Subject: Electric press module for our joining stations

We build assembly lines for gearbox and axle plants, where bearings, bushes and pins are pressed in around the clock. Our customers want to drop hydraulics. We need an electric servo press module with a ram and its own force and position measurement, about 300 a year.

It must push and pull 60 kN, travel 400 mm and reach 300 mm/s. A stroke takes about ten seconds, with full force only over the last 10 mm. We expect ten million such pressings; full-force pulls are occasional. Some modules hang ram down with a 100 kg tool, which must stay up when the power fails. Force should read within 1 % and position to 0.01 mm, and position must survive a power cut.

The station leaves 190 mm of width, 260 mm of height above the side mounting face and 950 mm of length with the ram in. Fitters handle the module on a light hoist, so keep it under 100 kg. The halls run at 10 to 40 °C with oil mist and dust: IP54, and no cooling air or water.

It must fit our frames. Front mounting: a 100 mm bore and four M16 on a 130 mm circle. Side mounting: four M16 on 130 x 90 mm and a 24 mm cross keyway, with the ram's axis 83.5 mm above the face. Tools have a 62 mm spigot and eight M8 on an 80 mm circle. Our cabinet holds the servo amplifier, 400 V three-phase and up to 70 A, and supplies 24 V; our cables end in M40 power, M23 feedback and M12 sensor plugs.

This is a premium product. A stopped line costs more than a module, so reliability comes before price, but we do compare offers.

We assume you have what any builder of machine drives has: turning, milling, grinding, sheet metal and welding in house, and foundries, forges, extruders, moulders, heat treaters and electronics houses to buy from.

## Design

**What a pressing asks of the drive**

The worst case is 60 kN in either direction; I allow 70 kN for short peaks. Ten million pressings with 10 mm at full force make 100 km of loaded travel. In side mounting the force acts 88.5 mm above the middle of a 10 mm high cross key, a moment of 60 kN x 88.5 mm = 5.3 kN m. Shared by two M16 screws 90 mm from the other pair, that is 30 kN each. The cross key takes the thrust.

**400 mm of stroke in 950 mm of length**

A motor behind the screw is the simplest layout. But the stator and its end windings are 270 mm long, and adding them to the present 845 mm gives 1,115 mm. A motor beside the screw with a belt needs about 150 mm for the stator plus 140 mm for the screw's bearing, against 190 mm of width and 260 mm of height allowed. So the motor goes round the screw: a hollow rotor turns it, and nut and ram retract into the rotor. The housing is 165 mm square.

**Lead, screw and motor**

A 10 mm lead needs 1,800 rpm for 300 mm/s. At 85 % efficiency, 60 kN x 10 mm / (2π x 0.85) = 112 N m. A 20 mm lead would need 225 N m, far above what a stator of this size gives. The chosen one is 150 mm outside with a 220 mm stack, rated 115 N m intermittent and 135 N m peak at 70 A. No gearbox is needed.

Ten million turns at 60 kN call for a dynamic rating of 60 x 10^(1/3) = 129 kN. A ball nut of that rating is too large for the rotor's 80 mm bore. A 39 x 10 planetary roller screw has 150 kN in a 78 mm nut, and (150/60)³ gives 15.6 million turns.

The stator is shrunk into the aluminium body with 0.2 mm interference, which carries its heat out without a fan. A key takes the torque, because the warm body grips less.

**Holding the rotor against 60 kN**

Three 7018 angular-contact bearings sit at the rotor's front end, two in tandem for pressing and one for pulling. At 40 degrees the equivalent load is 0.57 x 60 = 34 kN, and (94/34)³ gives 21 million turns. A 6205 at the rear floats under a wave spring, so the rotor can grow with heat.

The screw is fixed in a flange at the rotor's rear. Pressing loads twelve M6 screws with 5 kN each; pulling goes through the screw's lock nut.

**Making the force pass the sensor**

A sensor at the tool would add length and need a cable that moves 400 mm every stroke. I put a quartz ring between the fixed motor flange and a floating bearing carrier, which touches the housing axially nowhere else. A sleeve through the ring clamps it with 150 kN. Even if pressing took its full 60 kN off the ring, 90 kN would remain, so the ring reads push and pull. At the sleeve's waist, 87 mm outside and 80 mm inside, the preload is 150 kN / 918 mm² = 163 MPa. Twelve M8 jack screws set it with a hand key.

**Stopping the ram from turning**

The screw's torque tries to turn the ram. Guide rods outside would have to pass the 100 mm bore in the frame, which leaves 17.5 mm beside a 65 mm ram for rod, bush and seal. Instead, three bronze keys in the guide bush run in grooves in the ram. Each takes 112 N m / (3 x 30.5 mm) = 1.2 kN over about 62 x 3.1 mm, or 6 MPa. One key alone would see three times that.

The ram is a 42CrMo4 tube, 65 mm outside and 47 mm inside. At the relief of its rear thread, 57 mm across, 60 kN gives 73 MPa.

**Ends of travel and power cuts**

Rubber buffers are met 1 mm beyond each end of the stroke and solid stops 3.5 mm beyond. A 100 kg tool with about 10 kg of ram and nut back-drives 110 x 9.81 x 0.01 / 2π = 1.7 N m; the spring-applied brake holds 16 N m. An absolute encoder counts 4,096 turns, where the stroke uses 40.

**Housing and processes for 300 a year**

Body and rear housing are sawn from one 6063 extrusion, whose thick corners hold the screws. In steel they would weigh about 20 kg more and take the module over 100 kg. A casting would need a pattern and still have every bore and seat machined.

The head carries the frame's screws and is machined from a C45 billet. The motor flange is cut from C45 plate and kept solid from spigot to spigot, 36 mm, so that the sensor's seat stays flat. Most of the highly loaded round pieces are turned from 42CrMo4, and ground only where a bearing, sensor, guide or tool sits. Both bushes and the guide's keys are phosphor bronze. The encoder plate is laser cut, and the small amplifier cap is milled from solid. Screw, motor parts, bearings, brake, encoder, sensor and connectors are bought.

**Cables, seals and grease**

No cable moves. The power leads run round the brake to a latching motor plug, and earth ends on a stud in the rear housing. The sensor's short lead rises straight into a cap with the charge amplifier. O-rings seal the housing joints, a profiled wiper the ram and its grooves, and a breather lets displaced air out and back in.

Nipples on top feed the guide and the main bearing. The roller nut is greased at full stroke through the motor flange's right side.

**Assembly and service**

The stator drops into the heated body. Rotor, bearings, carrier, sensor, screw and ram are built as one cartridge and lowered into the stator on guide rods, which keep the magnets off the iron. Head and tool holder follow at the front. At the rear, housing and shield go on together, then motor plug, brake, encoder and cover. Removing the cover gives access to the encoder and, behind it, the brake. Nothing else holds up a hanging tool. So before anyone works on the brake or under the tool, the instructions have the fitter lock off the power, stand an adjustable steel prop for at least 110 kg on the station's bed and screw it up to the tool. The rating plate, still blank in the model, is to carry the same warning.

**Check against the brief**

- Force 60 kN: met for short pressings by the motor's 135 N m peak, which gives 72 kN. Whether the rated 115 N m is enough isn't shown: its 61 kN is a thin margin on an assumed 85 %, and pulling up with a 100 kg tool hung below adds 1.1 kN and uses that margin up. The torque at 60 kN must be measured before release.
- Stroke 400 mm: met. Speed 300 mm/s: met, at the motor's rated 1,800 rpm with nothing in hand.
- Ten-second cycle without cooling: winding temperature to be tested. Full force is a short-time rating.
- Ten million pressings: met by calculation for screw and bearings, with 15.6 and 21 million turns; guide, wiper and the tool holder's thread relief, at an estimated 420 MPa, to be tested. Pulling has only one bearing row and will wear it sooner.
- Holding 100 kg: met at standstill, 16 N m against 1.7. If the power fails at full speed downward, the brake alone needs about 450 J / 14.3 N m = 31 rad, or 50 mm of travel after it engages, to stop the tool. So the motor brakes first: 450 J / 113 N m = 4 rad, or 6 mm. At a mean 94 rad/s that takes 0.04 s, and the brake an estimated 0.1 s more to drop. The braking motor feeds the amplifier's power stage itself; only the 24 V has to last. Each hanging module needs a buffer unit for the cabinet, not yet among the model's parts, that holds 20 A for 0.2 s, and the amplifier is set to brake when the mains fail. This stop is to be tested with the cabinet's amplifier.
- Force within 1 %: to be tested; I estimate 0.3 % linearity. The sensor also reads the guide keys' friction, at a coefficient of 0.1 some 3 x 1.2 kN x 0.1 = 0.36 kN, or 0.6 % of 60 kN, so each module must be calibrated against a load cell at the tool. Quartz drifts, so the reading is reset between strokes.
- Position 0.01 mm, kept without power: the absolute encoder keeps it, but 0.01 mm isn't shown for the reading. The screw has no lead class yet, and even G3 allows 0.012 mm in 300 mm; its lead error must be measured and corrected. Missed at the tool, under load and with heat: the ram alone gives 60,000 N x 500 mm / (1,460 mm² x 210,000 MPa) = 0.1 mm, and grows 500 mm x 10 K x 0.0000115 / K = 0.06 mm for every 10 K. The controller corrects the first from the measured force, with a table taken on each module before delivery by pressing on a rigid block at several points of the stroke: with the ram out, up to 400 mm more of the screw is loaded, which adds 60,000 N x 400 mm / (1,195 mm² x 210,000 MPa) = 0.1 mm. The second needs a fixed stop in the station, which the tool touches as the module warms. Where it stands and how often it is touched has to be worked out with the station's builders: at 0.06 mm for 10 K, less than 2 K uses up the 0.01 mm. Accuracy at the tool to be tested.
- Width 190 mm: met, 166 with the rating plate; the swivelling M23 connector points along the module, because turned to the side its nose would end 65 mm from the axis and leave only 30 mm for plug and cable. Height 260 mm: met, 230 to the top of the power connector. Length 950 mm: met, 845.
- Mass 100 kg: met, but close. The pieces add up to about 95 kg, which is the mass specified; leads and grease come on top, so the first unit must be weighed.
- IP54 and 10 to 40 °C: to be tested.
- Frame, tool and cable interfaces, and the 400 V, 70 A supply: met, with a 100 mm collar and four M16 on 130 mm; four M16 on 130 x 90 mm, a 24 mm key and the axis at 83.5 mm; a 62 mm tool bore and eight M8 on 80 mm; M40, M23 and M12; and 70 A at peak torque.
- Price: not costed; an offer needs suppliers' quotes and machining times first. The roller screw and the many ground pieces make it a premium product.

Trade-offs I accept:

- The solid stops take full drive force at creep speed, not a crash at full speed, when the rotor holds an estimated 450 J. The controller must prevent that with a speed limit, still to be set and tried in the cabinet: towards an end, the ram may do three times the remaining distance each second, and 10 mm/s at the last. It therefore slows from 300 mm/s over the last 100 mm, where the brake alone needs 30 mm to drop and 50 mm to stop it. This costs about 1.1 s at each end; out and back take 800 mm / 300 mm/s + 2 x 1.1 s = 4.9 s of the ten.
- Greasing the roller nut needs access from the right and a full stroke.

**What release still waits for**

The stop that corrects the tool's position for heat isn't in the model that follows. Release waits until its place is settled and the accuracy at the tool is tested.

The joint at the screw's shoulder isn't settled either. It stays shut to an estimated 62 kN of pull, below the 70 kN peak and barely above the 61.1 kN of a full pull with the tool hung below. Its lock nut needs more than 220 N m, and perhaps a larger thread to bear that; both have to be calculated.

The torque at 60 kN and the other tests named in the check come before release as well.

design.py (build123d, millimetres) builds the pieces and their assembly, and ends with product, the parts list, where each made piece names the folder of its shop programs. Part 1 of 3:

FILE: design.py
"""Servo press joining module, 60 kN, 400 mm stroke, with hollow-shaft motor and roller screw.

The module's axis runs along y; the ram leaves toward -y. A station (..._Y) is a distance behind the flange face.
Pieces on the axis have their origin on it, at their station.
"""

import math

from build123d import *


FRONT, REAR, TOP, BOTTOM, LEFT, RIGHT = (0, -1, 0), (0, 1, 0), (0, 0, 1), (0, 0, -1), (-1, 0, 0), (1, 0, 0)
UP, DOWN = (Align.CENTER, Align.CENTER, Align.MIN), (Align.CENTER, Align.CENTER, Align.MAX)
PITCH = {2.5: 0.45, 3: 0.5, 4: 0.7, 5: 0.8, 6: 1, 8: 1.25, 10: 1.5, 12: 1.75, 16: 2}  # ISO 261, coarse
CLEARANCE = {2.5: 2.7, 3: 3.4, 4: 4.5, 5: 5.5, 6: 6.6, 8: 9, 12: 13.5}
CAP_HEAD = {2.5: (4.5, 2), 3: (5.5, 2.5), 4: (7, 3), 5: (8.5, 4), 6: (10, 5), 8: (13, 6), 12: (18, 10)}  # ISO 4762: head, key
SUNK_HEAD = 2.24  # ISO 10642: head over thread
EDGE = 0.5  # chamfer on turned edges and at the mouths of threads
LEAD_IN = 1  # chamfer where a seal, bearing or spigot enters
REAMER_ROOM = 1  # drilled hole under a machine reamer
SLIP, PRESS = 0.06, 0.08  # play of a spigot, and interference of a pressed one


def contour(*steps, start=0, inside=False):
    """Corners (diameter, y) of a stepped face. A step is (diameter, length), with its front and rear chamfers if they aren't EDGE."""
    sign, corners = 1 if inside else -1, []
    for k, (d, length, *chamfers) in enumerate(steps):
        front, rear = chamfers or (EDGE, EDGE)
        front *= bool(d) and (k == 0 or sign * (steps[k - 1][0] - d) > 2 * front)
        rear *= bool(d) and (k == len(steps) - 1 or sign * (steps[k + 1][0] - d) > 2 * rear)
        corners += [(d + 2 * sign * front, start), (d, start + front), (d, start + length - rear), (d + 2 * sign * rear, start + length)]
        start += length
    return list(dict.fromkeys((round(d, 3), round(y, 3)) for d, y in corners))


def bore(*steps, start=0):
    return contour(*steps, start=start, inside=True)


def polar(radius, angle, y=0):
    """A point at that angle from +x toward +z."""
    return radius * math.cos(math.radians(angle)), y, radius * math.sin(math.radians(angle))


def facing(way, *points):
    """Places whose z axis points that way, out of a face."""
    return [Plane(point, z_dir=way).location for point in points]


def on_circle(way, diameter, angles, y=0):
    return facing(way, *(polar(diameter / 2, angle, y) for angle in angles))


def on_square(way, pitch, centre):
    plane = Plane(centre, z_dir=way)
    return [plane.location * Pos(u * pitch / 2, v * pitch / 2) for u in (-1, 1) for v in (-1, 1)]


def radial(radius, angles, y):
    """Places that look outward, with their x axis along the module."""
    return [Plane(polar(radius, angle, y), x_dir=REAR, z_dir=polar(1, angle)).location for angle in angles]


def spaced(count, first=0):
    return [first + k * 360 / count for k in range(count)]


# Ratings
STROKE, SPEED, FORCE = 400, 300, 60000
LEAD = 10  # of the roller screw
OVERRUN = 3.5  # from each end of the stroke to a solid stop; a buffer is met after 1

# Envelope and stations
SIDE = 165
HALF = SIDE / 2
FOOT = 83.5  # axis above the mounting face
AXIS_Z = 93.5  # axis above the key's underside
MOTOR_FLANGE_Y, BODY_Y, HOUSING_Y, END_Y = 200, 220, 667, 790
TOOL_Y = -50  # tool face, retracted
SPIGOT_D, SPIGOT_L, SPIGOT_PLAY = 154, 8, 0.08  # all housing joints
O_RING_CORD, O_GROOVE_W, O_GROOVE_DEPTH = 2, 3, 1.5
O_RING_D = SPIGOT_D - 2 * O_GROOVE_DEPTH
O_GROOVE_IN = (SPIGOT_L - O_GROOVE_W) / 2  # from the spigot's end
TIE_CIRCLE = 170  # screws and dowels in the corners of the profile
TIE_STEEP, TIE_SHALLOW = (60, 120, 240, 300), (30, 150, 210, 330)
TIE_M, TIE_THREAD_L, TIE_COUNTERBORE_D = 8, 22, 14
DOWEL_D, DOWEL_HOLE_L = 6, 11
NIPPLE_M, NIPPLE_STUD_L, GREASE_WAY_D, GREASE_GROOVE_W = 6, 5.5, 4, 6
GASKET_T, GASKET_GAP = 1, 0.8  # the cap's gasket, free and squeezed
FACE_SEAL_CORD, FACE_SEAL_W, FACE_SEAL_DEPTH = 1.5, 2, 1.15  # O-rings under the connectors, and their grooves

# Head
PLATE_L, NECK_L, NECK_D, NECK_R = 39, 50, 140, 10
HEAD_CHAMFER = 2
FACE_D, FACE_RISE = 160, 0.5  # the turned seat of the flange face
KEY_W, KEY_GAP = 24, 30
MOUNT_ACROSS, MOUNT_ALONG, MOUNT_Y = 130, 90, 20
MOUNT_D, MOUNT_COUNTERBORE = 17, (26, 17)  # for ISO 4762 M16
BLOCK_Y = MOUNT_Y + MOUNT_ALONG
HEAD_MOUNTS = facing(TOP, *((side * MOUNT_ACROSS / 2, y, HALF) for side in (-1, 1) for y in (MOUNT_Y, BLOCK_Y)))
FLANGE_CIRCLE, FLANGE_THREAD = 130, (16, 32)
FLANGE_HOLES = on_circle(FRONT, FLANGE_CIRCLE, spaced(4, 45))
FLANGE_DOWEL, FLANGE_DOWEL_SIZE = facing(FRONT, (-75, 0, 0)), (8, 16)  # H7
FOOT_DOWEL, FOOT_DOWEL_SIZE = facing(BOTTOM, (0, BLOCK_Y, -FOOT)), (12, 22)  # H7
EYE_HOLE, EYE_THREAD = facing(TOP, (0, BLOCK_Y, HALF)), (8, 14)  # for a lifting eye
GREASE_Y, SPOT_FACE = 55, (10, 0.5)
NECK_NIPPLE, NECK_THREAD_L = facing(TOP, (0, GREASE_Y, NECK_D / 2 - SPOT_FACE[1])), 8
CORNER_CIRCLE, CORNER_THREAD = 200, (12, 24)
HEAD_CORNERS = on_circle(REAR, CORNER_CIRCLE, spaced(4, 45), MOTOR_FLANGE_Y)
HEAD_DOWEL = on_circle(REAR, TIE_CIRCLE, TIE_SHALLOW[3:], MOTOR_FLANGE_Y)
GUIDE_D, GUIDE_SEAT_Y, GUIDE_ROOM_D, HOLLOW_Y = 80, 96, 106, 122
GUIDE_CIRCLE, GUIDE_ANGLES, GUIDE_THREAD = 92, spaced(6), (6, 14)
GUIDE_DOWEL_ANGLE = [90]
HEAD_GUIDE_HOLES = on_circle(REAR, GUIDE_CIRCLE, GUIDE_ANGLES, GUIDE_SEAT_Y)
HEAD_GUIDE_DOWEL = on_circle(REAR, GUIDE_CIRCLE, GUIDE_DOWEL_ANGLE, GUIDE_SEAT_Y)
HEAD_GROOVE = (GUIDE_D + 4, GUIDE_D - 1, GREASE_Y - GREASE_GROOVE_W / 2, GREASE_GROOVE_W)  # leads grease round the guide bush
HEAD_BORE = bore((GUIDE_D, GUIDE_SEAT_Y, LEAD_IN, LEAD_IN), (GUIDE_ROOM_D, HOLLOW_Y - GUIDE_SEAT_Y), (SPIGOT_D, MOTOR_FLANGE_Y - HOLLOW_Y, 0, LEAD_IN))

# Ram; its outside runs true to its bore, where the tip bush runs
RAM_Y, RAM_L, RAM_D, RAM_BORE_D, RAM_PLAY = -19, 560, 65, 47, 0.05
RAM_FRONT_THREAD, RAM_SOCKET_L = (50, 1.5), 31
RAM_REAR_THREAD, RAM_TAIL_L = (60, 1.5), 18
RELIEF_W = 3.15  # thread reliefs
SPLINE_ANGLES, SPLINE_W, SPLINE_FLOOR, SPLINE_L, SPLINE_R = spaced(3, 30), 10, 28.5, 518, 0.5
RAM_OUTSIDE = contour((RAM_D - RAM_PLAY, RAM_L - RAM_TAIL_L, LEAD_IN, EDGE), (RAM_REAR_THREAD[0], RAM_TAIL_L, 0, LEAD_IN))
RAM_INSIDE = bore((RAM_FRONT_THREAD[0], RAM_SOCKET_L), (RAM_BORE_D, RAM_L - RAM_SOCKET_L, 0, LEAD_IN))
RAM_FRONT_RELIEF = (RAM_FRONT_THREAD[0] + 0.4, RAM_FRONT_THREAD[0] - 3, RAM_SOCKET_L - 4.15, 4.15)  # a groove is (root, mouth, y, width)
RAM_REAR_RELIEF = (RAM_REAR_THREAD[0] - 3, RAM_D, RAM_L - RAM_TAIL_L, 3)  # fully round: the whole pull goes through it

# Roller nut. The ram bottoms in its socket and is tightened to 700 N m, which preloads the thread to 90 kN; two set screws then bear on the ram wherever they come to lie
NUT_Y, NUT_L, NUT_D, NUT_SET_Y, NUT_SET_ANGLES, NUT_SET_SCREW = 513, 110, 78, 518, (0, 180), (6, 6)
NUT_SOCKET_L = RAM_Y + RAM_L - NUT_Y
NUT_SET_HOLES = radial(NUT_D / 2, NUT_SET_ANGLES, NUT_SET_Y - NUT_Y)
NUT_SLOT, NUT_SLOTS = (16, 8, 3.5), radial(NUT_D / 2, spaced(4, 45), NUT_SOCKET_L + 10)  # for a hook spanner
FEED_Y = (MOTOR_FLANGE_Y + BODY_Y) / 2  # at full stroke the nut's grease groove stands here, under the holes in flange and sleeve
NUT_FEED_Y = FEED_Y + STROKE - NUT_Y
NUT_GROOVE = (NUT_D - 4, NUT_D, NUT_FEED_Y - GREASE_GROOVE_W / 2, GREASE_GROOVE_W)

# Centring collar, wiper, guide and buffers
COLLAR_D, COLLAR_L, COLLAR_SPIGOT_L = 100, 10, 14
WIPER_Y, WIPER_L, WIPER_D, WIPER_LIP_L = -5, 7, 74, 2
WIPER_SQUEEZE, WIPER_LIP_SQUEEZE = 0.25, 0.45  # a side, in the collar and on the ram
COLLAR_OUTSIDE = contour((COLLAR_D - 0.02, COLLAR_L, LEAD_IN, EDGE), (GUIDE_D + PRESS, COLLAR_SPIGOT_L), start=-COLLAR_L)
COLLAR_INSIDE = bore((RAM_D + 1, COLLAR_L + WIPER_Y), (WIPER_D, COLLAR_SPIGOT_L - WIPER_Y), start=-COLLAR_L)
GUIDE_Y, GUIDE_NOSE_L, GUIDE_FLANGE_D, GUIDE_FLANGE_T = WIPER_Y + WIPER_L, 13, 104, 8
GUIDE_L = GUIDE_SEAT_Y + GUIDE_FLANGE_T - GUIDE_Y  # without its stop
BUFFER_D, BUFFER_T = 80, 8
STOP_D, BUFFER_BORE_D = 72, 71  # each buffer is stretched over its stop, a hub on the guide bush or on the slotted nut
GUIDE_STOP_L, JAM_STOP_L = NUT_Y - STROKE - OVERRUN - GUIDE_Y - GUIDE_L, -COLLAR_L - OVERRUN - RAM_Y
GUIDE_OUTSIDE = contour((WIPER_D - 0.2, GUIDE_NOSE_L), (GUIDE_D - SLIP, GUIDE_L - GUIDE_NOSE_L - GUIDE_FLANGE_T), (GUIDE_FLANGE_D, GUIDE_FLANGE_T), (STOP_D, GUIDE_STOP_L))
GUIDE_INSIDE = bore((RAM_D, GUIDE_L + GUIDE_STOP_L))
GUIDE_GROOVE = (RAM_D + 3, RAM_D, GREASE_Y - GUIDE_Y - GREASE_GROOVE_W / 2, GREASE_GROOVE_W)
GUIDE_GREASE_HOLES = radial(GUIDE_D / 2, spaced(3, 90), GREASE_Y - GUIDE_Y)  # one between each two keys
GUIDE_HOLES = on_circle(REAR, GUIDE_CIRCLE, GUIDE_ANGLES, GUIDE_L)
GUIDE_DOWEL = on_circle(REAR, GUIDE_CIRCLE, GUIDE_DOWEL_ANGLE, GUIDE_L)
# The screw's 112 N m put 6.5 MPa on the flanks of three keys, or 19 MPa on one alone. A key's head lies on a ledge in the bush and under the head's bore
GUIDE_SLOT_W, GUIDE_KEY_L, GUIDE_KEY_GAP, GUIDE_KEY_PRESS, GUIDE_KEY_CHAMFER = 9.85, 72, 0.2, 0.03, 0.3
GUIDE_LEDGE_W, GUIDE_LEDGE_R, GUIDE_KEY_HEAD_W, GUIDE_KEY_HEAD_T = 14.2, 36.5, 14, 2.6
GUIDE_KEY_CENTRES, GUIDE_KEY_STEM_H = GUIDE_KEY_L - GUIDE_SLOT_W, GUIDE_LEDGE_R - SPLINE_FLOOR - GUIDE_KEY_GAP
GUIDE_KEYS = radial(SPLINE_FLOOR + GUIDE_KEY_GAP, SPLINE_ANGLES, GREASE_Y - GUIDE_Y)

# Tool holder and its slotted nut
HOLDER_D, HOLDER_L, HOLDER_CHAMFER, HOLDER_STUD_L = 95, 21, 2.5, 35
HOLDER_BORE_D, HOLDER_BORE_L = 62, 10  # H7
HOLDER_CIRCLE, HOLDER_THREAD = 80, (8, 12, PITCH[8], 6)
HOLDER_HOLES = on_circle(FRONT, HOLDER_CIRCLE, spaced(8))
HOLDER_DOWEL, HOLDER_DOWEL_SIZE = on_circle(FRONT, HOLDER_CIRCLE, [270 + 22.5]), (10, 10)  # H7
HOLDER_OUTSIDE = contour((HOLDER_D, HOLDER_L, LEAD_IN, HOLDER_CHAMFER), (RAM_FRONT_THREAD[0], HOLDER_STUD_L, 0, 1.5))
HOLDER_INSIDE = bore((HOLDER_BORE_D, HOLDER_BORE_L), (0, HOLDER_L + HOLDER_STUD_L - HOLDER_BORE_L))
HOLDER_RELIEF = (RAM_FRONT_THREAD[0] - 2.5, RAM_FRONT_THREAD[0] + 1, HOLDER_L, 3)  # fully round: the flange bends about it
JAM_D, JAM_T, JAM_SLOT_W, JAM_SLOT_DEPTH, JAM_ANGLES = 95, 8, 8, 4, spaced(6, 48)
JAM_OUTSIDE, JAM_INSIDE = contour((JAM_D, JAM_T), (STOP_D, JAM_STOP_L)), bore((RAM_FRONT_THREAD[0], JAM_T), (RAM_D + 0.2, JAM_STOP_L, 0, 0.3))

# Motor flange
MOTOR_FLANGE_T, MOTOR_FLANGE_D = BODY_Y - MOTOR_FLANGE_Y, 222
MAIN_D = 90  # bore of main bearing and force sensor
MAIN_THREAD = (MAIN_D, 2)
MOTOR_FLANGE_OUTSIDE = contour((SPIGOT_D - SPIGOT_PLAY, SPIGOT_L), (MOTOR_FLANGE_D, MOTOR_FLANGE_T, 0, 0), (SPIGOT_D - SPIGOT_PLAY, SPIGOT_L), start=-SPIGOT_L)
MOTOR_FLANGE_INSIDE = bore((MAIN_D + SLIP, MOTOR_FLANGE_T + 2 * SPIGOT_L), start=-SPIGOT_L)  # solid from spigot to spigot, so that the sensor's seat stays flat
MOTOR_FLANGE_GROOVES = [(O_RING_D, SPIGOT_D, y + O_GROOVE_IN, O_GROOVE_W) for y in (-SPIGOT_L, MOTOR_FLANGE_T)]
MOTOR_FLANGE_CORNERS = on_circle(REAR, CORNER_CIRCLE, spaced(4, 45), MOTOR_FLANGE_T)
MOTOR_FLANGE_TIES, MOTOR_FLANGE_COUNTERBORE_L = on_circle(FRONT, TIE_CIRCLE, TIE_STEEP), 9
MOTOR_FLANGE_DOWEL = on_circle(FRONT, TIE_CIRCLE, TIE_SHALLOW[3:])
SIDE_HOLE_Z = 15
MOTOR_FLANGE_EYES = facing(LEFT, (-HALF, MOTOR_FLANGE_T / 2, SIDE_HOLE_Z)) + facing(RIGHT, (HALF, MOTOR_FLANGE_T / 2, -SIDE_HOLE_Z))
FEED_NIPPLE = [MOTOR_FLANGE_EYES[1] * Pos(0, 0, -EYE_THREAD[1] - 3 * PITCH[EYE_THREAD[0]])]  # the roller nut's nipple, at the bottom of the right-hand eye thread
FEED_WAY_D, FEED_WAY_L, FEED_NIPPLE_HEAD = 5, 42, (6.5, 1.8)
FEED_GROOVE = (MAIN_D + 5, MAIN_D, FEED_Y - MOTOR_FLANGE_Y - GREASE_GROOVE_W / 2, GREASE_GROOVE_W)  # leads grease round the preload sleeve
SENSOR_PIN, SENSOR_PIN_SINK, SENSOR_PIN_CIRCLE, SENSOR_PIN_ANGLE = (4, 10), 7, 116, [270]  # sets the sensor's socket under the body's hole
MOTOR_FLANGE_PIN = on_circle(REAR, SENSOR_PIN_CIRCLE, SENSOR_PIN_ANGLE, MOTOR_FLANGE_T + SPIGOT_L)
BREATHER_X, BREATHER_HEX, BREATHER_H, BREATHER_THREAD, BREATHER_WAY_L = -20, 12, 5.5, (10, 8, 1), 22
BREATHER = facing(TOP, (BREATHER_X, MOTOR_FLANGE_T / 2, HALF))
VENT, VENT_SIZE = facing(FRONT, (BREATHER_X, -SPIGOT_L, 65)), (5, 17)  # from the head's hollow to the breather

# Force sensor, preload sleeve, bearing carrier and main bearing
SENSOR_Y, SENSOR_L, SENSOR_D = BODY_Y + SPIGOT_L, 24, 124
SENSOR_FACE_D, SENSOR_FACE_RISE = 110, 1  # its load faces lie in line with the sleeve's head and the jack screws
SLEEVE_HEAD_D, SLEEVE_HEAD_T = 106, 7  # it lies sunk in the carrier's wall
CARRIER_Y, CARRIER_WALL, CARRIER_NOSE_D, CARRIER_NOSE_L, CARRIER_ROOM_D = SENSOR_Y + SENSOR_L, 14, 144, 33, 124
CARRIER_D = SPIGOT_D - 0.6  # it floats 0.3 clear of the body; the three fits that centre it add up to 0.1
BEARING_Y, BEARING_D, BEARING_ROW_L, BEARING_ROWS = 293, 140, 24, 3  # 7018: two rows in tandem press, for 21 million turns at 60 kN; the third pulls
BEARING_L, BEARING_NIPPLE_Y = BEARING_ROWS * BEARING_ROW_L, 323
RING_Y, RING_L, RING_THREAD, LABYRINTH_D = BEARING_Y + BEARING_L, 12, (145, 2), 108
CARRIER_L = RING_Y + RING_L - CARRIER_Y
CARRIER_OUTSIDE = contour((CARRIER_NOSE_D, CARRIER_NOSE_L), (CARRIER_D, CARRIER_L - CARRIER_NOSE_L, LEAD_IN, LEAD_IN))
CARRIER_INSIDE = bore((MAIN_D + SLIP, CARRIER_WALL), (SLEEVE_HEAD_D + 1, SLEEVE_HEAD_T), (CARRIER_ROOM_D, BEARING_Y - CARRIER_Y - CARRIER_WALL - SLEEVE_HEAD_T), (BEARING_D + 0.02, BEARING_L - RELIEF_W / 2, 0, 0), (RING_THREAD[0], RING_L + RELIEF_W / 2))
CARRIER_RELIEF = (RING_THREAD[0] + 0.4, BEARING_D, RING_Y - CARRIER_Y - RELIEF_W / 2, RELIEF_W)
CARRIER_FEED_Y = BEARING_Y + BEARING_ROW_L - CARRIER_Y  # between the first two rows
CARRIER_GROOVE = (CARRIER_D - 4, CARRIER_D, CARRIER_FEED_Y - GREASE_WAY_D, BEARING_NIPPLE_Y - CARRIER_Y - CARRIER_FEED_Y + 2 * GREASE_WAY_D)
RING_LOCK_M, RING_LOCK_L, RING_LOCK_Y = 4, 4, RING_Y + RING_L / 2  # two set screws bear on the bearing ring's thread
CARRIER_LOCK_HOLES = radial(CARRIER_D / 2, spaced(2), RING_LOCK_Y - CARRIER_Y)
CARRIER_GREASE_HOLES = radial(CARRIER_GROOVE[0] / 2, spaced(4), CARRIER_FEED_Y)
LOCK_NUT_D, LOCK_NUT_L = 120, 18
TUBE_BORE_D = 80
THRUST_WASHER_D, THRUST_WASHER_T = 120, 6.5  # LS 90120
THRUST_WASHER_Y = MOTOR_FLANGE_Y - SPIGOT_L - THRUST_WASHER_T
JACK_M, JACK_L, JACK_CIRCLE, JACK_ANGLES = 8, 25, 105, spaced(12, 15)  # they are tightened crosswise until the sensor reads 150 kN
PRELOAD_NUT_Y, PRELOAD_NUT_D, PRELOAD_NUT_L = THRUST_WASHER_Y - JACK_L, 124, 24
PRELOAD_NUT_OUTSIDE, PRELOAD_NUT_INSIDE = contour((PRELOAD_NUT_D, PRELOAD_NUT_L, LEAD_IN, LEAD_IN)), bore((MAIN_D, PRELOAD_NUT_L))
JACK_HOLES = on_circle(FRONT, JACK_CIRCLE, JACK_ANGLES)
SLEEVE_Y, SLEEVE_THREAD_L = 158, 27
SLEEVE_SHANK_L = CARRIER_Y + CARRIER_WALL - SLEEVE_Y
SLEEVE_OUTSIDE = contour((MAIN_D, SLEEVE_SHANK_L, 1.5, 0), (SLEEVE_HEAD_D, SLEEVE_HEAD_T))
SLEEVE_LAND_D, SLEEVE_LAND_L = NUT_D + 0.6, 26  # closes round the roller nut's grease groove
SLEEVE_LAND_Y = FEED_Y - SLEEVE_LAND_L / 2 - SLEEVE_Y
SLEEVE_INSIDE = bore((TUBE_BORE_D, SLEEVE_LAND_Y), (SLEEVE_LAND_D, SLEEVE_LAND_L, 0.3, 0.3), (TUBE_BORE_D, SLEEVE_SHANK_L + SLEEVE_HEAD_T - SLEEVE_LAND_Y - SLEEVE_LAND_L))
SLEEVE_GREASE_HOLES = radial(MAIN_D / 2, spaced(4), FEED_Y - SLEEVE_Y)
SLEEVE_WAISTS = [(MAIN_D - 3, MAIN_D, SLEEVE_THREAD_L, 6), (MAIN_D - 3, MAIN_D, SENSOR_Y - SLEEVE_Y + 4, SENSOR_L - 8)]  # they let the sleeve stretch
RING_OUTSIDE = contour((RING_THREAD[0], RING_L, 1.5, 1.5))
RING_INSIDE = bore((CARRIER_ROOM_D, 2), (LABYRINTH_D + 1, RING_L - 2))
RING_HOLES, RING_HOLE_SIZE = on_circle(REAR, 126, spaced(4, 45), RING_L), (6, 6)  # for a pin spanner
SPACER_OUTSIDE, SPACER_INSIDE = contour((LABYRINTH_D, RING_L)), bore((MAIN_D + SLIP, RING_L))
SPACER_GROOVES = [(LABYRINTH_D - 3, LABYRINTH_D, y, 2) for y in (3, 7)]

# Rotor and motor
TUBE_Y, TUBE_END_Y, TUBE_COLLAR_D, TUBE_COLLAR_L, TUBE_PILOT_D, TUBE_PILOT_L = BEARING_Y - LOCK_NUT_L, 642, 104, 18, 81, 14
TUBE_L = TUBE_END_Y - TUBE_Y
MAGNET_BORE_D, MAGNET_D, MAGNET_POLES, GLUE_GAP = 95, 105, 12, 0.05
STACK_Y, STACK_L, STACK_D, STACK_BORE_D, STACK_SLOTS, STACK_RIM_L = 404, 220, 150, 107, 36, 6
STACK_SEAT_D = STACK_D - 0.2  # a shrink fit: 0.1 is left at 80 C, and it carries the heat out
STACK_KEY, STACK_KEY_ANGLE, STACK_KEY_TOP_R = (5, 5, 56), 300, 76.8  # DIN 6885 A, under a thick corner of the body; it takes the torque at any temperature
STACK_KEY_SEAT = radial(STACK_KEY_TOP_R - STACK_KEY[1], [STACK_KEY_ANGLE], STACK_L - STACK_KEY[2])
STACK_KEYWAY_R = STACK_KEY_TOP_R + 0.1
WINDING_D, WINDING_BORE_D, WINDING_FRONT_L, WINDING_REAR_L = 144, 111, 24, 26
POST_R, POST_ANGLE, POST_CENTRES, POST_T, POST_END_Y = 68.5, 330, 16, 8, 690  # the winding's socket, on a post that reaches through the shield
MOTOR_PLUG_L, MOTOR_PLUG_NOSE_L, MOTOR_PLUG_NOSE_T = 16, 10, 5.5
POST = Plane(polar(POST_R, POST_ANGLE), x_dir=polar(1, POST_ANGLE + 90), z_dir=REAR)
TUBE_THREAD_L, TUBE_SEAT_L, TUBE_SEAT_D = BEARING_Y - TUBE_Y, BEARING_L + RING_L, MAIN_D + 0.02
TUBE_OUTSIDE = contour((MAIN_D, TUBE_THREAD_L, 1.5, 0), (TUBE_SEAT_D, TUBE_SEAT_L, 0, 0), (MAGNET_BORE_D - GLUE_GAP, TUBE_L - TUBE_THREAD_L - TUBE_SEAT_L - TUBE_COLLAR_L, 0.3, 0), (TUBE_COLLAR_D, TUBE_COLLAR_L))
TUBE_INSIDE = bore((TUBE_BORE_D, TUBE_L - TUBE_PILOT_L - 1, LEAD_IN, 0), (TUBE_PILOT_D, TUBE_PILOT_L + 1))
TUBE_RELIEF = (MAIN_D - 3, MAIN_D + 1, TUBE_THREAD_L - RELIEF_W, RELIEF_W)
ROTOR_CIRCLE, ROTOR_ANGLES, ROTOR_THREAD = 92, spaced(12, 15), (6, 13)
TUBE_HOLES = on_circle(REAR, ROTOR_CIRCLE, ROTOR_ANGLES, TUBE_L)
ROTOR_FLANGE_T, JOURNAL_D = 14, 30
HUB_L = TUBE_PILOT_L + ROTOR_FLANGE_T
HUB_KEY, HUB_KEY_SINK, HUB_KEYWAY, HUB_KEY_ANGLES = (8, 7, 25), 4, 3.3, (0, 180)  # DIN 6885 A
ROTOR_FLANGE_OUTSIDE = contour((TUBE_PILOT_D - SLIP, TUBE_PILOT_L), (TUBE_COLLAR_D, ROTOR_FLANGE_T), start=-TUBE_PILOT_L)
ROTOR_FLANGE_INSIDE = bore((JOURNAL_D, HUB_L), start=-TUBE_PILOT_L)
ROTOR_FLANGE_HOLES = on_circle(REAR, ROTOR_CIRCLE, ROTOR_ANGLES, ROTOR_FLANGE_T)

# Roller screw with its machined ends
SCREW_Y, SCREW_D, TIP_D = 110, 39, 25
TIP_BUSH_Y, TIP_BUSH_L = 115, 18
TIP_BUSH_OUTSIDE, TIP_BUSH_INSIDE = contour((RAM_BORE_D - 0.4, TIP_BUSH_L)), bore((TIP_D, TIP_BUSH_L))
TIP_BUSH_VENTS, TIP_BUSH_VENT_D = on_circle(FRONT, 40, spaced(4, 45)), 3  # air passes here
HUB_Y = TUBE_END_Y - TUBE_PILOT_L
# The lock nut is tightened to 220 N m with a slotted socket and then locked, so that the screw's shoulder stays shut under the full pull
SCREW_NUT_Y, SCREW_NUT_D, SCREW_NUT_L = HUB_Y + HUB_L, 45, 12
HUB_RELIEF = (JOURNAL_D - 1.4, JOURNAL_D + 1, HUB_Y - SCREW_Y, 1.4)  # a round undercut at that shoulder
TAIL_BEARING_Y, TAIL_BEARING_D, TAIL_BEARING_L = 670, 52, 15  # 6205
BRAKE_SEAT_D, STUB_D, STUB_Y, STUB_END_Y, STUB_THREAD = 20, 12, 725, 772, (5, 14)
CIRCLIP_T, CIRCLIP_SLOT_W = 1.2, 1.3
CIRCLIP_25, CIRCLIP_20 = (23.9, 4.4, 3, 4.2), (19, 4, 2.6, 3.6)  # DIN 471: groove, lug, back, gap
WAVE_OD, WAVE_ID, WAVE_T, WAVE_H, WAVE_ROOM = 51.6, 43.5, 0.6, 4, 2.4  # the wave spring's free and fitted height

# Brake and encoder
BRAKE_Y, BRAKE_L, BRAKE_D, BRAKE_CIRCLE, BRAKE_M = 692, 57.4, 128, 112, 6
BRAKE_FLANGE_T, BRAKE_DISC_T, BRAKE_PLATE_T, BRAKE_GAP, BRAKE_SLEEVE_D, BRAKE_HUB_D, BRAKE_HUB_L = 9, 9, 7, 0.3, 10, 34, 20
BRAKE_KEY, BRAKE_KEY_SINK, BRAKE_KEYWAY = (6, 6, 14), 3.5, 2.8  # DIN 6885 A
BRAKE_HUB_Y, BRAKE_COIL_L = BRAKE_Y + BRAKE_FLANGE_T, BRAKE_FLANGE_T + BRAKE_DISC_T + BRAKE_PLATE_T + BRAKE_GAP
BRAKE_WIRE_D, BRAKE_PLUG, BRAKE_PLUG_ANGLE = 1.8, (10, 7, 12), 45  # a keyed plug on the rim, reached from the rear
BRAKE_ANGLES = spaced(3, BRAKE_PLUG_ANGLE + 180)
ENCODER_PLATE_Y, ENCODER_PLATE_D, ENCODER_PLATE_T, ENCODER_PLATE_BORE_D = BRAKE_Y + BRAKE_L, BRAKE_D, 6, 80
# The encoder rides on the screw and touches the plate only with its cranked spring arms, which give 1.5 along the axis; heat and load ask 0.6
ENCODER_ARM_T, ENCODER_ARM_W, ENCODER_CRANK, ENCODER_CRANK_R, ENCODER_CIRCLE, ENCODER_ARM_ANGLES, ENCODER_M = 0.3, 12, 2, 37, 90, (0, 180), 3
ENCODER_Y, ENCODER_D, ENCODER_L, ENCODER_SHAFT_D, ENCODER_WEB = ENCODER_PLATE_Y + ENCODER_PLATE_T - ENCODER_CRANK, 58, 29, 20, 4
ENCODER_PLUG_ANGLE, ENCODER_PLUG_L, ENCODER_PLUG_R = 111, 18, 36
ENCODER_PLATE_HOLES = on_circle(REAR, BRAKE_CIRCLE, BRAKE_ANGLES, ENCODER_PLATE_T)
ENCODER_PLATE_THREADS = on_circle(REAR, ENCODER_CIRCLE, ENCODER_ARM_ANGLES, ENCODER_PLATE_T)

# Bearing shield
SHIELD_Y, SHIELD_L, SHIELD_RECESS_L, SHIELD_LIP_D = HOUSING_Y - SPIGOT_L, 37, 10, 40
SHIELD_LIP_Y = TAIL_BEARING_Y + TAIL_BEARING_L + WAVE_ROOM
SKIRT_BORE_D, SKIRT_L = 148, SHIELD_Y - STACK_Y - STACK_L - STACK_RIM_L - 0.3  # it shuts the stator's rim in, and finds the body's bore before the bearing meets its seat
SHIELD_OUTSIDE = contour((SPIGOT_D - SPIGOT_PLAY, SKIRT_L + SHIELD_L), start=-SKIRT_L)
SHIELD_INSIDE = bore((SKIRT_BORE_D, SKIRT_L), (BRAKE_D, SHIELD_RECESS_L), (TAIL_BEARING_D + 0.02, SHIELD_LIP_Y - SHIELD_Y - SHIELD_RECESS_L), (SHIELD_LIP_D, BRAKE_Y - SHIELD_LIP_Y), (BRAKE_D + 0.2, SHIELD_Y + SHIELD_L - BRAKE_Y), start=-SKIRT_L)
SHIELD_GROOVES = [(O_RING_D, SPIGOT_D, y + O_GROOVE_IN, O_GROOVE_W) for y in (0, SHIELD_L - SPIGOT_L)]  # the joint and the shield's screw lie between them
SHIELD_BRAKE_HOLES = on_circle(REAR, BRAKE_CIRCLE, BRAKE_ANGLES, BRAKE_Y - SHIELD_Y)
WINDOW_R, WINDOW_W = POST_R - 0.5, POST_T + 3  # for the winding's post
SHIELD_SCREW_Y, SHIELD_THREAD = 685, (6, 13)
SHIELD_SCREW_HOLE = facing(LEFT, (-SPIGOT_D / 2, SHIELD_SCREW_Y - SHIELD_Y, 0))

# Amplifier cap and board
CAP_FRONT_Y, CAP_D, CAP_L, CAP_H = 231.5, 50, 45, 35
CAP_Y, CAP_FLAT_Y = CAP_FRONT_Y + CAP_D / 2, CAP_L - CAP_D / 2
CAP_SCREW_X, CAP_M, CAP_COUNTERBORE = 20, 3, (6, 4.5)
CAP_THREAD = (CAP_M, 5.3, PITCH[CAP_M], 0.8)  # blind, as all threads that lie outside a seal
CAP_REBATE_W = 35  # for the gasket; the cap stands on metal at its screws
CAP_SCREWS = facing(TOP, *((side * CAP_SCREW_X, 0, CAP_H) for side in (-1, 1)))
POCKET_W, POCKET_L, POCKET_R, POCKET_Y, POCKET_TOP = 31, 33, 6, -3, 32
SOCKET_Z, SOCKET_D, SOCKET_HOLE_D, SOCKET_PLATE, SOCKET_PLATE_T, SOCKET_PITCH, SOCKET_L, SOCKET_TAIL_L = 18, 12, 12.2, 30, 5.5, 22, 15, 7  # M12, IEC 61076-2-101
SOCKET_COUNTERBORE = (6, 3)
SOCKET = facing(REAR, (0, CAP_FLAT_Y, SOCKET_Z))
SOCKET_SCREWS, SOCKET_THREAD = on_square(REAR, SOCKET_PITCH, (0, CAP_FLAT_Y, SOCKET_Z)), (3, 4.3, PITCH[3], 0.8)
BOARD_Y, BOARD_W, BOARD_L, BOARD_R, BOARD_T, STANDOFF_L, BOARD_M = CAP_Y + POCKET_Y, 29, 31, 5, 1.6, 5, 2.5
BOARD_WASHER = (6, 2.7, 0.5)  # ISO 7089
BOARD_HOLES = [(-10.5, -11.5), (10.5, 11.5)]
COAX_Y, COAX_HOLE_D = 244, 13  # room for a socket spanner round the sensor's plug
COAX_THREAD, COAX_STUD_R, COAX_STUD_L, COAX_PLUG_HEX, COAX_PLUG_L, COAX_PLUG_GRIP = (4.83, 0.794), SENSOR_D / 2 - 1, 6, 6, 10, 4  # 10-32 UNF
COAX_PLUG_R = COAX_STUD_R + COAX_STUD_L - COAX_PLUG_GRIP
BOARD_NOTCH_W, BOARD_NOTCH_L = 6, 9
COAX_SOCKET, SIGNAL_SOCKET = (9, -10), (-1, 6)  # on the board

# Body and rear housing: one extruded profile
FLAT_W, STEP_R, CORNER_R = 114, 8, 4
PROFILE_BORE_D = 147  # as extruded; every bore is machined from it
BODY_L, CARRIER_SEAT_L = HOUSING_Y - BODY_Y, CARRIER_Y + CARRIER_L + 1 - BODY_Y
BODY_BORE = bore((SPIGOT_D, CARRIER_SEAT_L, LEAD_IN, 0), (STACK_SEAT_D, STACK_Y + STACK_L - BODY_Y - CARRIER_SEAT_L, 0, 0), (SPIGOT_D, HOUSING_Y - STACK_Y - STACK_L, 0, LEAD_IN))
BODY_FRONT_TIES, BODY_FRONT_DOWEL = on_circle(FRONT, TIE_CIRCLE, TIE_STEEP), on_circle(FRONT, TIE_CIRCLE, TIE_SHALLOW[3:])
BODY_REAR_TIES, BODY_REAR_DOWEL = on_circle(REAR, TIE_CIRCLE, TIE_SHALLOW, BODY_L), on_circle(REAR, TIE_CIRCLE, TIE_STEEP[3:], BODY_L)
WALL_THROUGH = 13  # depth that takes a small hole through the wall
BODY_NIPPLE = facing(TOP, (-26, BEARING_NIPPLE_Y - BODY_Y, HALF))
PORT_Y, PORT_D, PORT_PLUG_L = 348, 10, 4
BODY_PORT = facing(TOP, (0, PORT_Y - BODY_Y, HALF))  # for a gauge, to see at assembly that the carrier floats
BODY_COAX_HOLE = facing(TOP, (0, COAX_Y - BODY_Y, HALF))
BODY_CAP_HOLES = facing(TOP, *((side * CAP_SCREW_X, CAP_Y - BODY_Y, HALF) for side in (-1, 1)))
BODY_STANDOFFS = facing(TOP, *((x, BOARD_Y + y - BODY_Y, HALF) for x, y in BOARD_HOLES))
RATING_Y, RATING_L, RATING_W, RATING_T, RATING_R = 330, 74, 52, 0.5, 2  # DIN 825
COVER_T = 2
COVER_Y = END_Y - COVER_T
COVER_SPIGOT_D, COVER_SPIGOT_L, COVER_DISH_D, COVER_DISH_L = 152, 6, 140, 4
COVER_SPIGOT = contour((COVER_SPIGOT_D - SPIGOT_PLAY, COVER_SPIGOT_L, EDGE, 0), start=-COVER_SPIGOT_L)
COVER_DISH = bore((COVER_DISH_D, COVER_DISH_L), (0, COVER_SPIGOT_L - COVER_DISH_L), start=-COVER_SPIGOT_L)
COVER_GROOVE = (COVER_SPIGOT_D - 2 * O_GROOVE_DEPTH, COVER_SPIGOT_D, -(COVER_SPIGOT_L + O_GROOVE_W) / 2, O_GROOVE_W)
HOUSING_L = COVER_Y - HOUSING_Y
HOUSING_SEAT_L, HOUSING_BORE_D = SHIELD_L - SPIGOT_L, 149
HOUSING_BORE = bore((SPIGOT_D, HOUSING_SEAT_L, LEAD_IN, 0), (HOUSING_BORE_D, HOUSING_L - HOUSING_SEAT_L - COVER_SPIGOT_L - EDGE, 0, 0), (COVER_SPIGOT_D, COVER_SPIGOT_L + EDGE, 0, LEAD_IN))
HOUSING_TIES, HOUSING_COUNTERBORE_L = on_circle(REAR, TIE_CIRCLE, TIE_SHALLOW, HOUSING_L), 50
HOUSING_DOWEL = on_circle(FRONT, TIE_CIRCLE, TIE_STEEP[3:])
HOUSING_COVER_HOLES, COVER_THREAD_L = on_circle(REAR, TIE_CIRCLE, TIE_STEEP, HOUSING_L), 16
COVER_HOLES = on_circle(REAR, TIE_CIRCLE, TIE_STEEP, COVER_T)
PRY_NOTCHES, PRY_NOTCH = on_circle(REAR, 168, spaced(2, 45), HOUSING_L), (10, 2)  # a screwdriver lifts the cover off its seal here
HOUSING_SHIELD_HOLE = facing(LEFT, (-HALF, SHIELD_SCREW_Y - HOUSING_Y, 0))
UNDERCUT_D, UNDERCUT_W, UNDERCUT_RAMP = 155.5, 7, 1.5  # the shield's rear O-ring passes clear of that hole's edge
HOUSING_UNDERCUT = [(d, SHIELD_SCREW_Y - HOUSING_Y + side * (UNDERCUT_W / 2 + ramp)) for d, side, ramp in ((SPIGOT_D, -1, UNDERCUT_RAMP), (UNDERCUT_D, -1, 0), (UNDERCUT_D, 1, 0), (SPIGOT_D, 1, UNDERCUT_RAMP))]
SIDE_PLUG_Y, TOP_PLUG_Y, PLUG_L = 707, 777, 8  # threads for lifting eyes behind the centre of mass; set screws close them in use
HOUSING_PLUGS = radial(HALF, (0, 180), SIDE_PLUG_Y - HOUSING_Y) + radial(HALF, [90], TOP_PLUG_Y - HOUSING_Y)
EARTH_Y, EARTH_M, EARTH_NUT_T, LUG_T, LUG_L, LUG_D, LUG_TURN = 749, 5, 2.5, 1.7, 18.25, 5.5, -48
EARTH_WASHER, EARTH_SPRING = (10, 5.3, 0.6), (9.2, 5.6, 1.2)  # a serrated washer on the wall and a spring washer on the lug
EARTH_SEAT_Z, EARTH_SEAT_W, EARTH_SEAT_R, EARTH_SEAT_L = 75.5, 12, 6, COVER_Y - EARTH_Y + 7  # a flat of bare metal inside, milled from the rear
HOUSING_EARTH_HOLE = facing(TOP, (0, EARTH_Y - HOUSING_Y, HALF))

# Angled connectors
CONNECTOR_Y = END_Y - 65
POWER_X, POWER_Z, POWER_HOLE_D, POWER_PLATE, POWER_PLATE_T, POWER_PITCH, POWER_THREAD = 27, 42.5, 25, 40, 5, 30, (4, 6.1, PITCH[4], 1.1)
POWER_NECK_D, POWER_BARREL_D, POWER_BACK_L, POWER_BARREL_L, POWER_NOSE_D, POWER_NOSE_L = 30, 41, 20, 58, 40, 14  # M40, size 1.5
POWER_RIB_D, POWER_RIB_L, POWER_INSERT_D, POWER_INSERT_L, POWER_PIN_L = 9, 34, 36, 20, 12
POWER_LID_L, POWER_FLUTE_L, POWER_FLUTE_DEPTH = 9, 40, 1
POWER_PINS, SIGNAL_PINS = (3.6, 17, spaced(4)), (2, 24, spaced(4, 45))  # diameter, circle, angles
FEEDBACK_X, FEEDBACK_Z, FEEDBACK_HOLE_D, FEEDBACK_PLATE, FEEDBACK_PLATE_T, FEEDBACK_PITCH, FEEDBACK_THREAD = -25, 26.55, 16, 26, 2.5, 20, (3, 6.3, PITCH[3], 0.8)
FEEDBACK_NECK_D, FEEDBACK_BODY_D, FEEDBACK_BODY_L, FEEDBACK_NOSE_D, FEEDBACK_NOSE_L, FEEDBACK_INSERT_D = 20, 25, 21, 23, 19, 19  # M23
FEEDBACK_INSERT_SEAT_L = 6
POWER_SEAL_D, FEEDBACK_SEAL_D, SOCKET_SEAL_D = 27, 18, 14
TERMINAL_Z = 10  # the contacts' tails above the flange
POWER_HOLE, FEEDBACK_HOLE = (facing(TOP, (x, CONNECTOR_Y - HOUSING_Y, HALF)) for x in (POWER_X, FEEDBACK_X))
POWER_SCREWS, FEEDBACK_SCREWS = on_square(TOP, POWER_PITCH, POWER_HOLE[0].position), on_square(TOP, FEEDBACK_PITCH, FEEDBACK_HOLE[0].position)
CONNECTOR_HOLE_L = 22
LEAD_R = 69  # the leads run round between brake and housing


# Features

def half_section(outside, inside):
    return Face(Wire.make_polygon([(d / 2, y) for d, y in outside + inside[::-1]]))


def groove(root, mouth, y, width):
    revolve(half_section([(root, y), (root, y + width)], [(mouth, y), (mouth, y + width)]), Axis.Y, mode=Mode.SUBTRACT)


def round_groove(root, mouth, y, width):
    bottom = (root + width) / 2
    arc = Edge.make_three_point_arc((bottom, y), (root / 2, y + width / 2), (bottom, y + width))
    sides = Wire.make_polygon([(bottom, y + width), (mouth / 2, y + width), (mouth / 2, y), (bottom, y)], close=False)
    revolve(Face(Wire([arc, *sides.edges()])), Axis.Y, mode=Mode.SUBTRACT)


def flat_hole(d, depth):
    Cylinder(d / 2, depth, align=DOWN, mode=Mode.SUBTRACT)


def drilled(d, depth):
    flat_hole(d, depth)
    with Locations((0, 0, -depth)):
        Cone(0, d / 2, 0.3 * d, align=DOWN, mode=Mode.SUBTRACT)


def countersunk(d):
    Cone(0, d / 2, d / 2, align=DOWN, mode=Mode.SUBTRACT)


def tap_drill(m, depth, pitch=None, under=None):
    """Diameter and depth of the hole under a thread; it goes three pitches further, unless under says how far."""
    pitch = pitch or PITCH[m]
    return round(m - pitch + 0.01, 1), depth + (under or 3 * pitch)


def tapped(m, depth, pitch=None, under=None):
    drilled(*tap_drill(m, depth, pitch, under))
    flat_hole(m, depth)
    countersunk(m + EDGE)


def reamed(d, depth, under=0):
    drilled(d - 0.2, depth + under)
    flat_hole(d, depth)
    countersunk(d + 2 * EDGE)


def hexagon(across, height, mode=Mode.ADD, base=0):
    extrude(Plane.XY.offset(base) * Face(Wire.make_polygon([Vector(across / math.sqrt(3), 0).rotate(Axis.Z, a) for a in spaced(6)])), height, mode=mode)


def profile_sketch():
    """The square with stepped corners, across the module."""
    with BuildSketch(Plane.XZ) as profile:
        Rectangle(SIDE, FLAT_W)
        Rectangle(FLAT_W, SIDE)
        fillet(profile.vertices().group_by(lambda v: round(math.hypot(v.X, v.Y)))[0], STEP_R)
        fillet(profile.vertices().group_by(lambda v: round(math.hypot(v.X, v.Y)))[-1], CORNER_R)
    return profile.sketch


def cap_sketch():
    with BuildSketch() as outline:
        Circle(CAP_D / 2)
        with Locations((0, CAP_FLAT_Y)):
            Rectangle(CAP_D, CAP_D, align=(Align.CENTER, Align.MIN), mode=Mode.SUBTRACT)
    return outline.sketch


def pocket_sketch():
    with BuildSketch() as outline:
        with Locations((0, POCKET_Y)):
            RectangleRounded(POCKET_W, POCKET_L, POCKET_R)
    return outline.sketch


# Made pieces: head and guide

def make_head():
    with BuildPart() as head:
        with Locations((0, FACE_RISE, -FOOT)):
            Box(SIDE, MOTOR_FLANGE_Y - FACE_RISE, FOOT + HALF, align=(Align.CENTER, Align.MIN, Align.MIN))
        chamfer(head.edges().filter_by(Axis.Y).group_by(Axis.Z)[-1], HEAD_CHAMFER)
        with BuildSketch(Plane.XZ):
            Circle(FACE_D / 2)
        extrude(amount=-FACE_RISE)
        with Locations((0, MOUNT_Y, -AXIS_Z)):  # cross key, in two lengths
            Box(SIDE, KEY_W, AXIS_Z - FOOT, align=UP)
            Box(KEY_GAP, KEY_W, AXIS_Z - FOOT, align=UP, mode=Mode.SUBTRACT)
        with BuildSketch() as neck:
            with Locations((NECK_D / 2, PLATE_L)):
                Rectangle(HALF, NECK_L, align=Align.MIN)
            fillet(neck.vertices().group_by(Axis.X)[0], NECK_R)
        revolve(axis=Axis.Y, mode=Mode.SUBTRACT)
        revolve(half_section(HEAD_BORE, [(0, 0), (0, MOTOR_FLANGE_Y)]), Axis.Y, mode=Mode.SUBTRACT)
        groove(*HEAD_GROOVE)
        with Locations(*HEAD_MOUNTS):
            flat_hole(MOUNT_D, HALF + AXIS_Z)
            flat_hole(*MOUNT_COUNTERBORE)
        with Locations(*FLANGE_HOLES):
            tapped(*FLANGE_THREAD)
        with Locations(*FLANGE_DOWEL):
            reamed(*FLANGE_DOWEL_SIZE)
        with Locations(*FOOT_DOWEL):
            reamed(*FOOT_DOWEL_SIZE, REAMER_ROOM)
        with Locations(*EYE_HOLE):
            tapped(*EYE_THREAD)
        with Locations(*NECK_NIPPLE):
            Cylinder(SPOT_FACE[0] / 2, SPOT_FACE[1], align=UP, mode=Mode.SUBTRACT)
            tapped(NIPPLE_M, NECK_THREAD_L)
            flat_hole(GREASE_WAY_D, NECK_D / 2)
        with Locations(*HEAD_CORNERS):
            tapped(*CORNER_THREAD)
        with Locations(*HEAD_GUIDE_HOLES):
            tapped(*GUIDE_THREAD)
        with Locations(*HEAD_DOWEL, *HEAD_GUIDE_DOWEL):
            reamed(DOWEL_D, DOWEL_HOLE_L)
    return head.part


def make_centring_collar():
    with BuildPart() as collar:
        revolve(half_section(COLLAR_OUTSIDE, COLLAR_INSIDE), Axis.Y)
    return collar.part


def make_wiper():
    with BuildPart() as wiper:
        with BuildSketch(Plane.XZ):
            Circle(WIPER_D / 2 + WIPER_SQUEEZE)
            Circle(RAM_D / 2 - WIPER_LIP_SQUEEZE, mode=Mode.SUBTRACT)
            with PolarLocations(SPLINE_FLOOR - WIPER_LIP_SQUEEZE, len(SPLINE_ANGLES), SPLINE_ANGLES[0]):  # tongues that wipe the grooves
                Rectangle(WIPER_D / 2 - SPLINE_FLOOR - 1, SPLINE_W + 2 * WIPER_SQUEEZE, align=(Align.MIN, Align.CENTER))
        extrude(amount=-WIPER_L)
        groove(RAM_D + 2, 0, WIPER_LIP_L, WIPER_L)  # only the lip touches the ram
    return wiper.part

def make_guide_bush():
    with BuildPart() as bush:
        revolve(half_section(GUIDE_OUTSIDE, GUIDE_INSIDE), Axis.Y)
        groove(*GUIDE_GROOVE)
        with BuildSketch(*GUIDE_KEYS):
            SlotCenterToCenter(GUIDE_KEY_CENTRES, GUIDE_SLOT_W)
        extrude(amount=GUIDE_KEY_STEM_H, mode=Mode.SUBTRACT)
        with BuildSketch(*sunk(GUIDE_KEYS, -GUIDE_KEY_STEM_H)):
            SlotCenterToCenter(GUIDE_KEY_CENTRES, GUIDE_LEDGE_W)
        extrude(amount=GUIDE_D / 2 - GUIDE_LEDGE_R + 1, mode=Mode.SUBTRACT)
        with Locations(*GUIDE_GREASE_HOLES):
            flat_hole(GREASE_WAY_D, WALL_THROUGH)
        with Locations(*GUIDE_HOLES):
            flat_hole(CLEARANCE[GUIDE_THREAD[0]], GUIDE_FLANGE_T)
        with Locations(*GUIDE_DOWEL):
            flat_hole(DOWEL_D, GUIDE_FLANGE_T)
    return bush.part


def make_guide_key():
    with BuildPart() as key:
        with BuildSketch():
            SlotCenterToCenter(GUIDE_KEY_CENTRES, GUIDE_SLOT_W + GUIDE_KEY_PRESS)
        extrude(amount=GUIDE_KEY_STEM_H)
        chamfer(key.edges().group_by(Axis.Z)[0], GUIDE_KEY_CHAMFER)
        with BuildSketch(Plane.XY.offset(GUIDE_KEY_STEM_H)):
            SlotCenterToCenter(GUIDE_KEY_CENTRES, GUIDE_KEY_HEAD_W)
        extrude(amount=GUIDE_KEY_HEAD_T)
    return key.part


def buffer():
    with BuildPart() as ring:
        with BuildSketch(Plane.XZ):
            Circle(BUFFER_D / 2)
            Circle(BUFFER_BORE_D / 2, mode=Mode.SUBTRACT)
        extrude(amount=-BUFFER_T)
    return ring.part


def make_ram_buffer():
    return buffer()


def make_stop_buffer():
    return buffer()


# Made pieces: ram

def make_ram():
    with BuildPart() as track:  # open at the front end
        with BuildSketch():
            SlotOverall(2 * SPLINE_L, SPLINE_W)
        extrude(amount=RAM_D / 2 - SPLINE_FLOOR + 1)
        fillet(track.edges().group_by(Axis.Z)[0], SPLINE_R)
    with BuildPart() as ram:
        revolve(half_section(RAM_OUTSIDE, RAM_INSIDE), Axis.Y)
        groove(*RAM_FRONT_RELIEF)
        round_groove(*RAM_REAR_RELIEF)
        with Locations(*radial(SPLINE_FLOOR, SPLINE_ANGLES, 0)):
            add(track.part, mode=Mode.SUBTRACT)
    return ram.part


def make_tool_holder():
    with BuildPart() as holder:
        revolve(half_section(HOLDER_OUTSIDE, HOLDER_INSIDE), Axis.Y)
        round_groove(*HOLDER_RELIEF)
        with Locations(*HOLDER_HOLES):
            tapped(*HOLDER_THREAD)
        with Locations(*HOLDER_DOWEL):
            reamed(*HOLDER_DOWEL_SIZE, REAMER_ROOM)
    return holder.part


def make_slotted_nut():
    with BuildPart() as nut:
        revolve(half_section(JAM_OUTSIDE, JAM_INSIDE), Axis.Y)
        with Locations(*radial(JAM_D / 2, JAM_ANGLES, JAM_T / 2)):
            Box(JAM_T, JAM_SLOT_W, JAM_SLOT_DEPTH, align=DOWN, mode=Mode.SUBTRACT)
    return nut.part


# Made pieces: force measurement and main bearing

def make_motor_flange():
    with BuildPart() as flange:
        revolve(half_section(MOTOR_FLANGE_OUTSIDE, MOTOR_FLANGE_INSIDE), Axis.Y)
        Box(SIDE, SIDE, SIDE, mode=Mode.INTERSECT)
        for size in (*MOTOR_FLANGE_GROOVES, FEED_GROOVE):
            groove(*size)
        with Locations(*MOTOR_FLANGE_CORNERS):
            flat_hole(CLEARANCE[CORNER_THREAD[0]], MOTOR_FLANGE_T)
        with Locations(*MOTOR_FLANGE_TIES):
            flat_hole(CLEARANCE[TIE_M], MOTOR_FLANGE_T)
            flat_hole(TIE_COUNTERBORE_D, MOTOR_FLANGE_COUNTERBORE_L)
        with Locations(*MOTOR_FLANGE_DOWEL):
            flat_hole(DOWEL_D, MOTOR_FLANGE_T)
        with Locations(*MOTOR_FLANGE_EYES):
            tapped(*EYE_THREAD)
        with Locations(MOTOR_FLANGE_EYES[1]):
            drilled(FEED_WAY_D, FEED_WAY_L)
        with Locations(*MOTOR_FLANGE_PIN):
            reamed(SENSOR_PIN[0], SENSOR_PIN_SINK + 1)
        with Locations(*BREATHER):
            tapped(*BREATHER_THREAD)
            drilled(tap_drill(*BREATHER_THREAD)[0], BREATHER_WAY_L)
        with Locations(*VENT):
            drilled(*VENT_SIZE)
    return flange.part


def make_preload_sleeve():
    with BuildPart() as sleeve:
        revolve(half_section(SLEEVE_OUTSIDE, SLEEVE_INSIDE), Axis.Y)
        for size in SLEEVE_WAISTS:
            groove(*size)
        with Locations(*SLEEVE_GREASE_HOLES):
            flat_hole(GREASE_WAY_D, WALL_THROUGH)
    return sleeve.part


def make_preload_nut():
    with BuildPart() as nut:
        revolve(half_section(PRELOAD_NUT_OUTSIDE, PRELOAD_NUT_INSIDE), Axis.Y)
        with Locations(*JACK_HOLES):
            tapped(JACK_M, PRELOAD_NUT_L)
    return nut.part


def make_bearing_carrier():
    with BuildPart() as carrier:
        revolve(half_section(CARRIER_OUTSIDE, CARRIER_INSIDE), Axis.Y)
        groove(*CARRIER_RELIEF)
        groove(*CARRIER_GROOVE)
        with Locations(*CARRIER_LOCK_HOLES):
            tapped(RING_LOCK_M, 2 * RING_LOCK_L)
        with Locations(*CARRIER_GREASE_HOLES):
            flat_hole(GREASE_WAY_D, WALL_THROUGH)
    return carrier.part


def make_bearing_ring():
    with BuildPart() as ring:
        revolve(half_section(RING_OUTSIDE, RING_INSIDE), Axis.Y)
        with Locations(*RING_HOLES):
            drilled(*RING_HOLE_SIZE)
    return ring.part


def make_labyrinth_spacer():
    with BuildPart() as spacer:
        revolve(half_section(SPACER_OUTSIDE, SPACER_INSIDE), Axis.Y)
        for size in SPACER_GROOVES:
            groove(*size)
    return spacer.part


# Made pieces: rotor

def make_rotor_tube():
    with BuildPart() as tube:
        revolve(half_section(TUBE_OUTSIDE, TUBE_INSIDE), Axis.Y)
        groove(*TUBE_RELIEF)
        with Locations(*TUBE_HOLES):
            tapped(*ROTOR_THREAD)
    return tube.part


def make_rotor_flange():
    with BuildPart() as flange:
        revolve(half_section(ROTOR_FLANGE_OUTSIDE, ROTOR_FLANGE_INSIDE), Axis.Y)
        Box(JOURNAL_D + 2 * HUB_KEYWAY, 2 * HUB_L, HUB_KEY[0], mode=Mode.SUBTRACT)  # two keyways
        with Locations(*ROTOR_FLANGE_HOLES):
            flat_hole(CLEARANCE[ROTOR_THREAD[0]], ROTOR_FLANGE_T)
    return flange.part


def make_tip_bush():
    with BuildPart() as bush:
        revolve(half_section(TIP_BUSH_OUTSIDE, TIP_BUSH_INSIDE), Axis.Y)
        with Locations(*TIP_BUSH_VENTS):
            flat_hole(TIP_BUSH_VENT_D, TIP_BUSH_L)
    return bush.part


# Made pieces: housing

def make_body():
    with BuildPart() as body:
        extrude(profile_sketch(), -BODY_L)
        revolve(half_section(BODY_BORE, [(0, 0), (0, BODY_L)]), Axis.Y, mode=Mode.SUBTRACT)
        with Locations(*radial(STACK_KEYWAY_R, [STACK_KEY_ANGLE], BODY_L / 2)):
            Box(BODY_L, STACK_KEY[0], STACK_KEY[1], align=DOWN, mode=Mode.SUBTRACT)
        with Locations(*BODY_FRONT_TIES, *BODY_REAR_TIES):
            tapped(TIE_M, TIE_THREAD_L)
        with Locations(*BODY_FRONT_DOWEL, *BODY_REAR_DOWEL):
            reamed(DOWEL_D, DOWEL_HOLE_L)
        for places, m in ((BODY_NIPPLE, NIPPLE_M), (BODY_STANDOFFS, BOARD_M)):
            with Locations(*places):
                tapped(m, WALL_THROUGH)
        with Locations(*BODY_CAP_HOLES):
            tapped(*CAP_THREAD)
        with Locations(*BODY_PORT):
            flat_hole(PORT_D, WALL_THROUGH)
        with Locations(*BODY_COAX_HOLE):
            flat_hole(COAX_HOLE_D, WALL_THROUGH)
            countersunk(COAX_HOLE_D + 2 * EDGE)
    return body.part
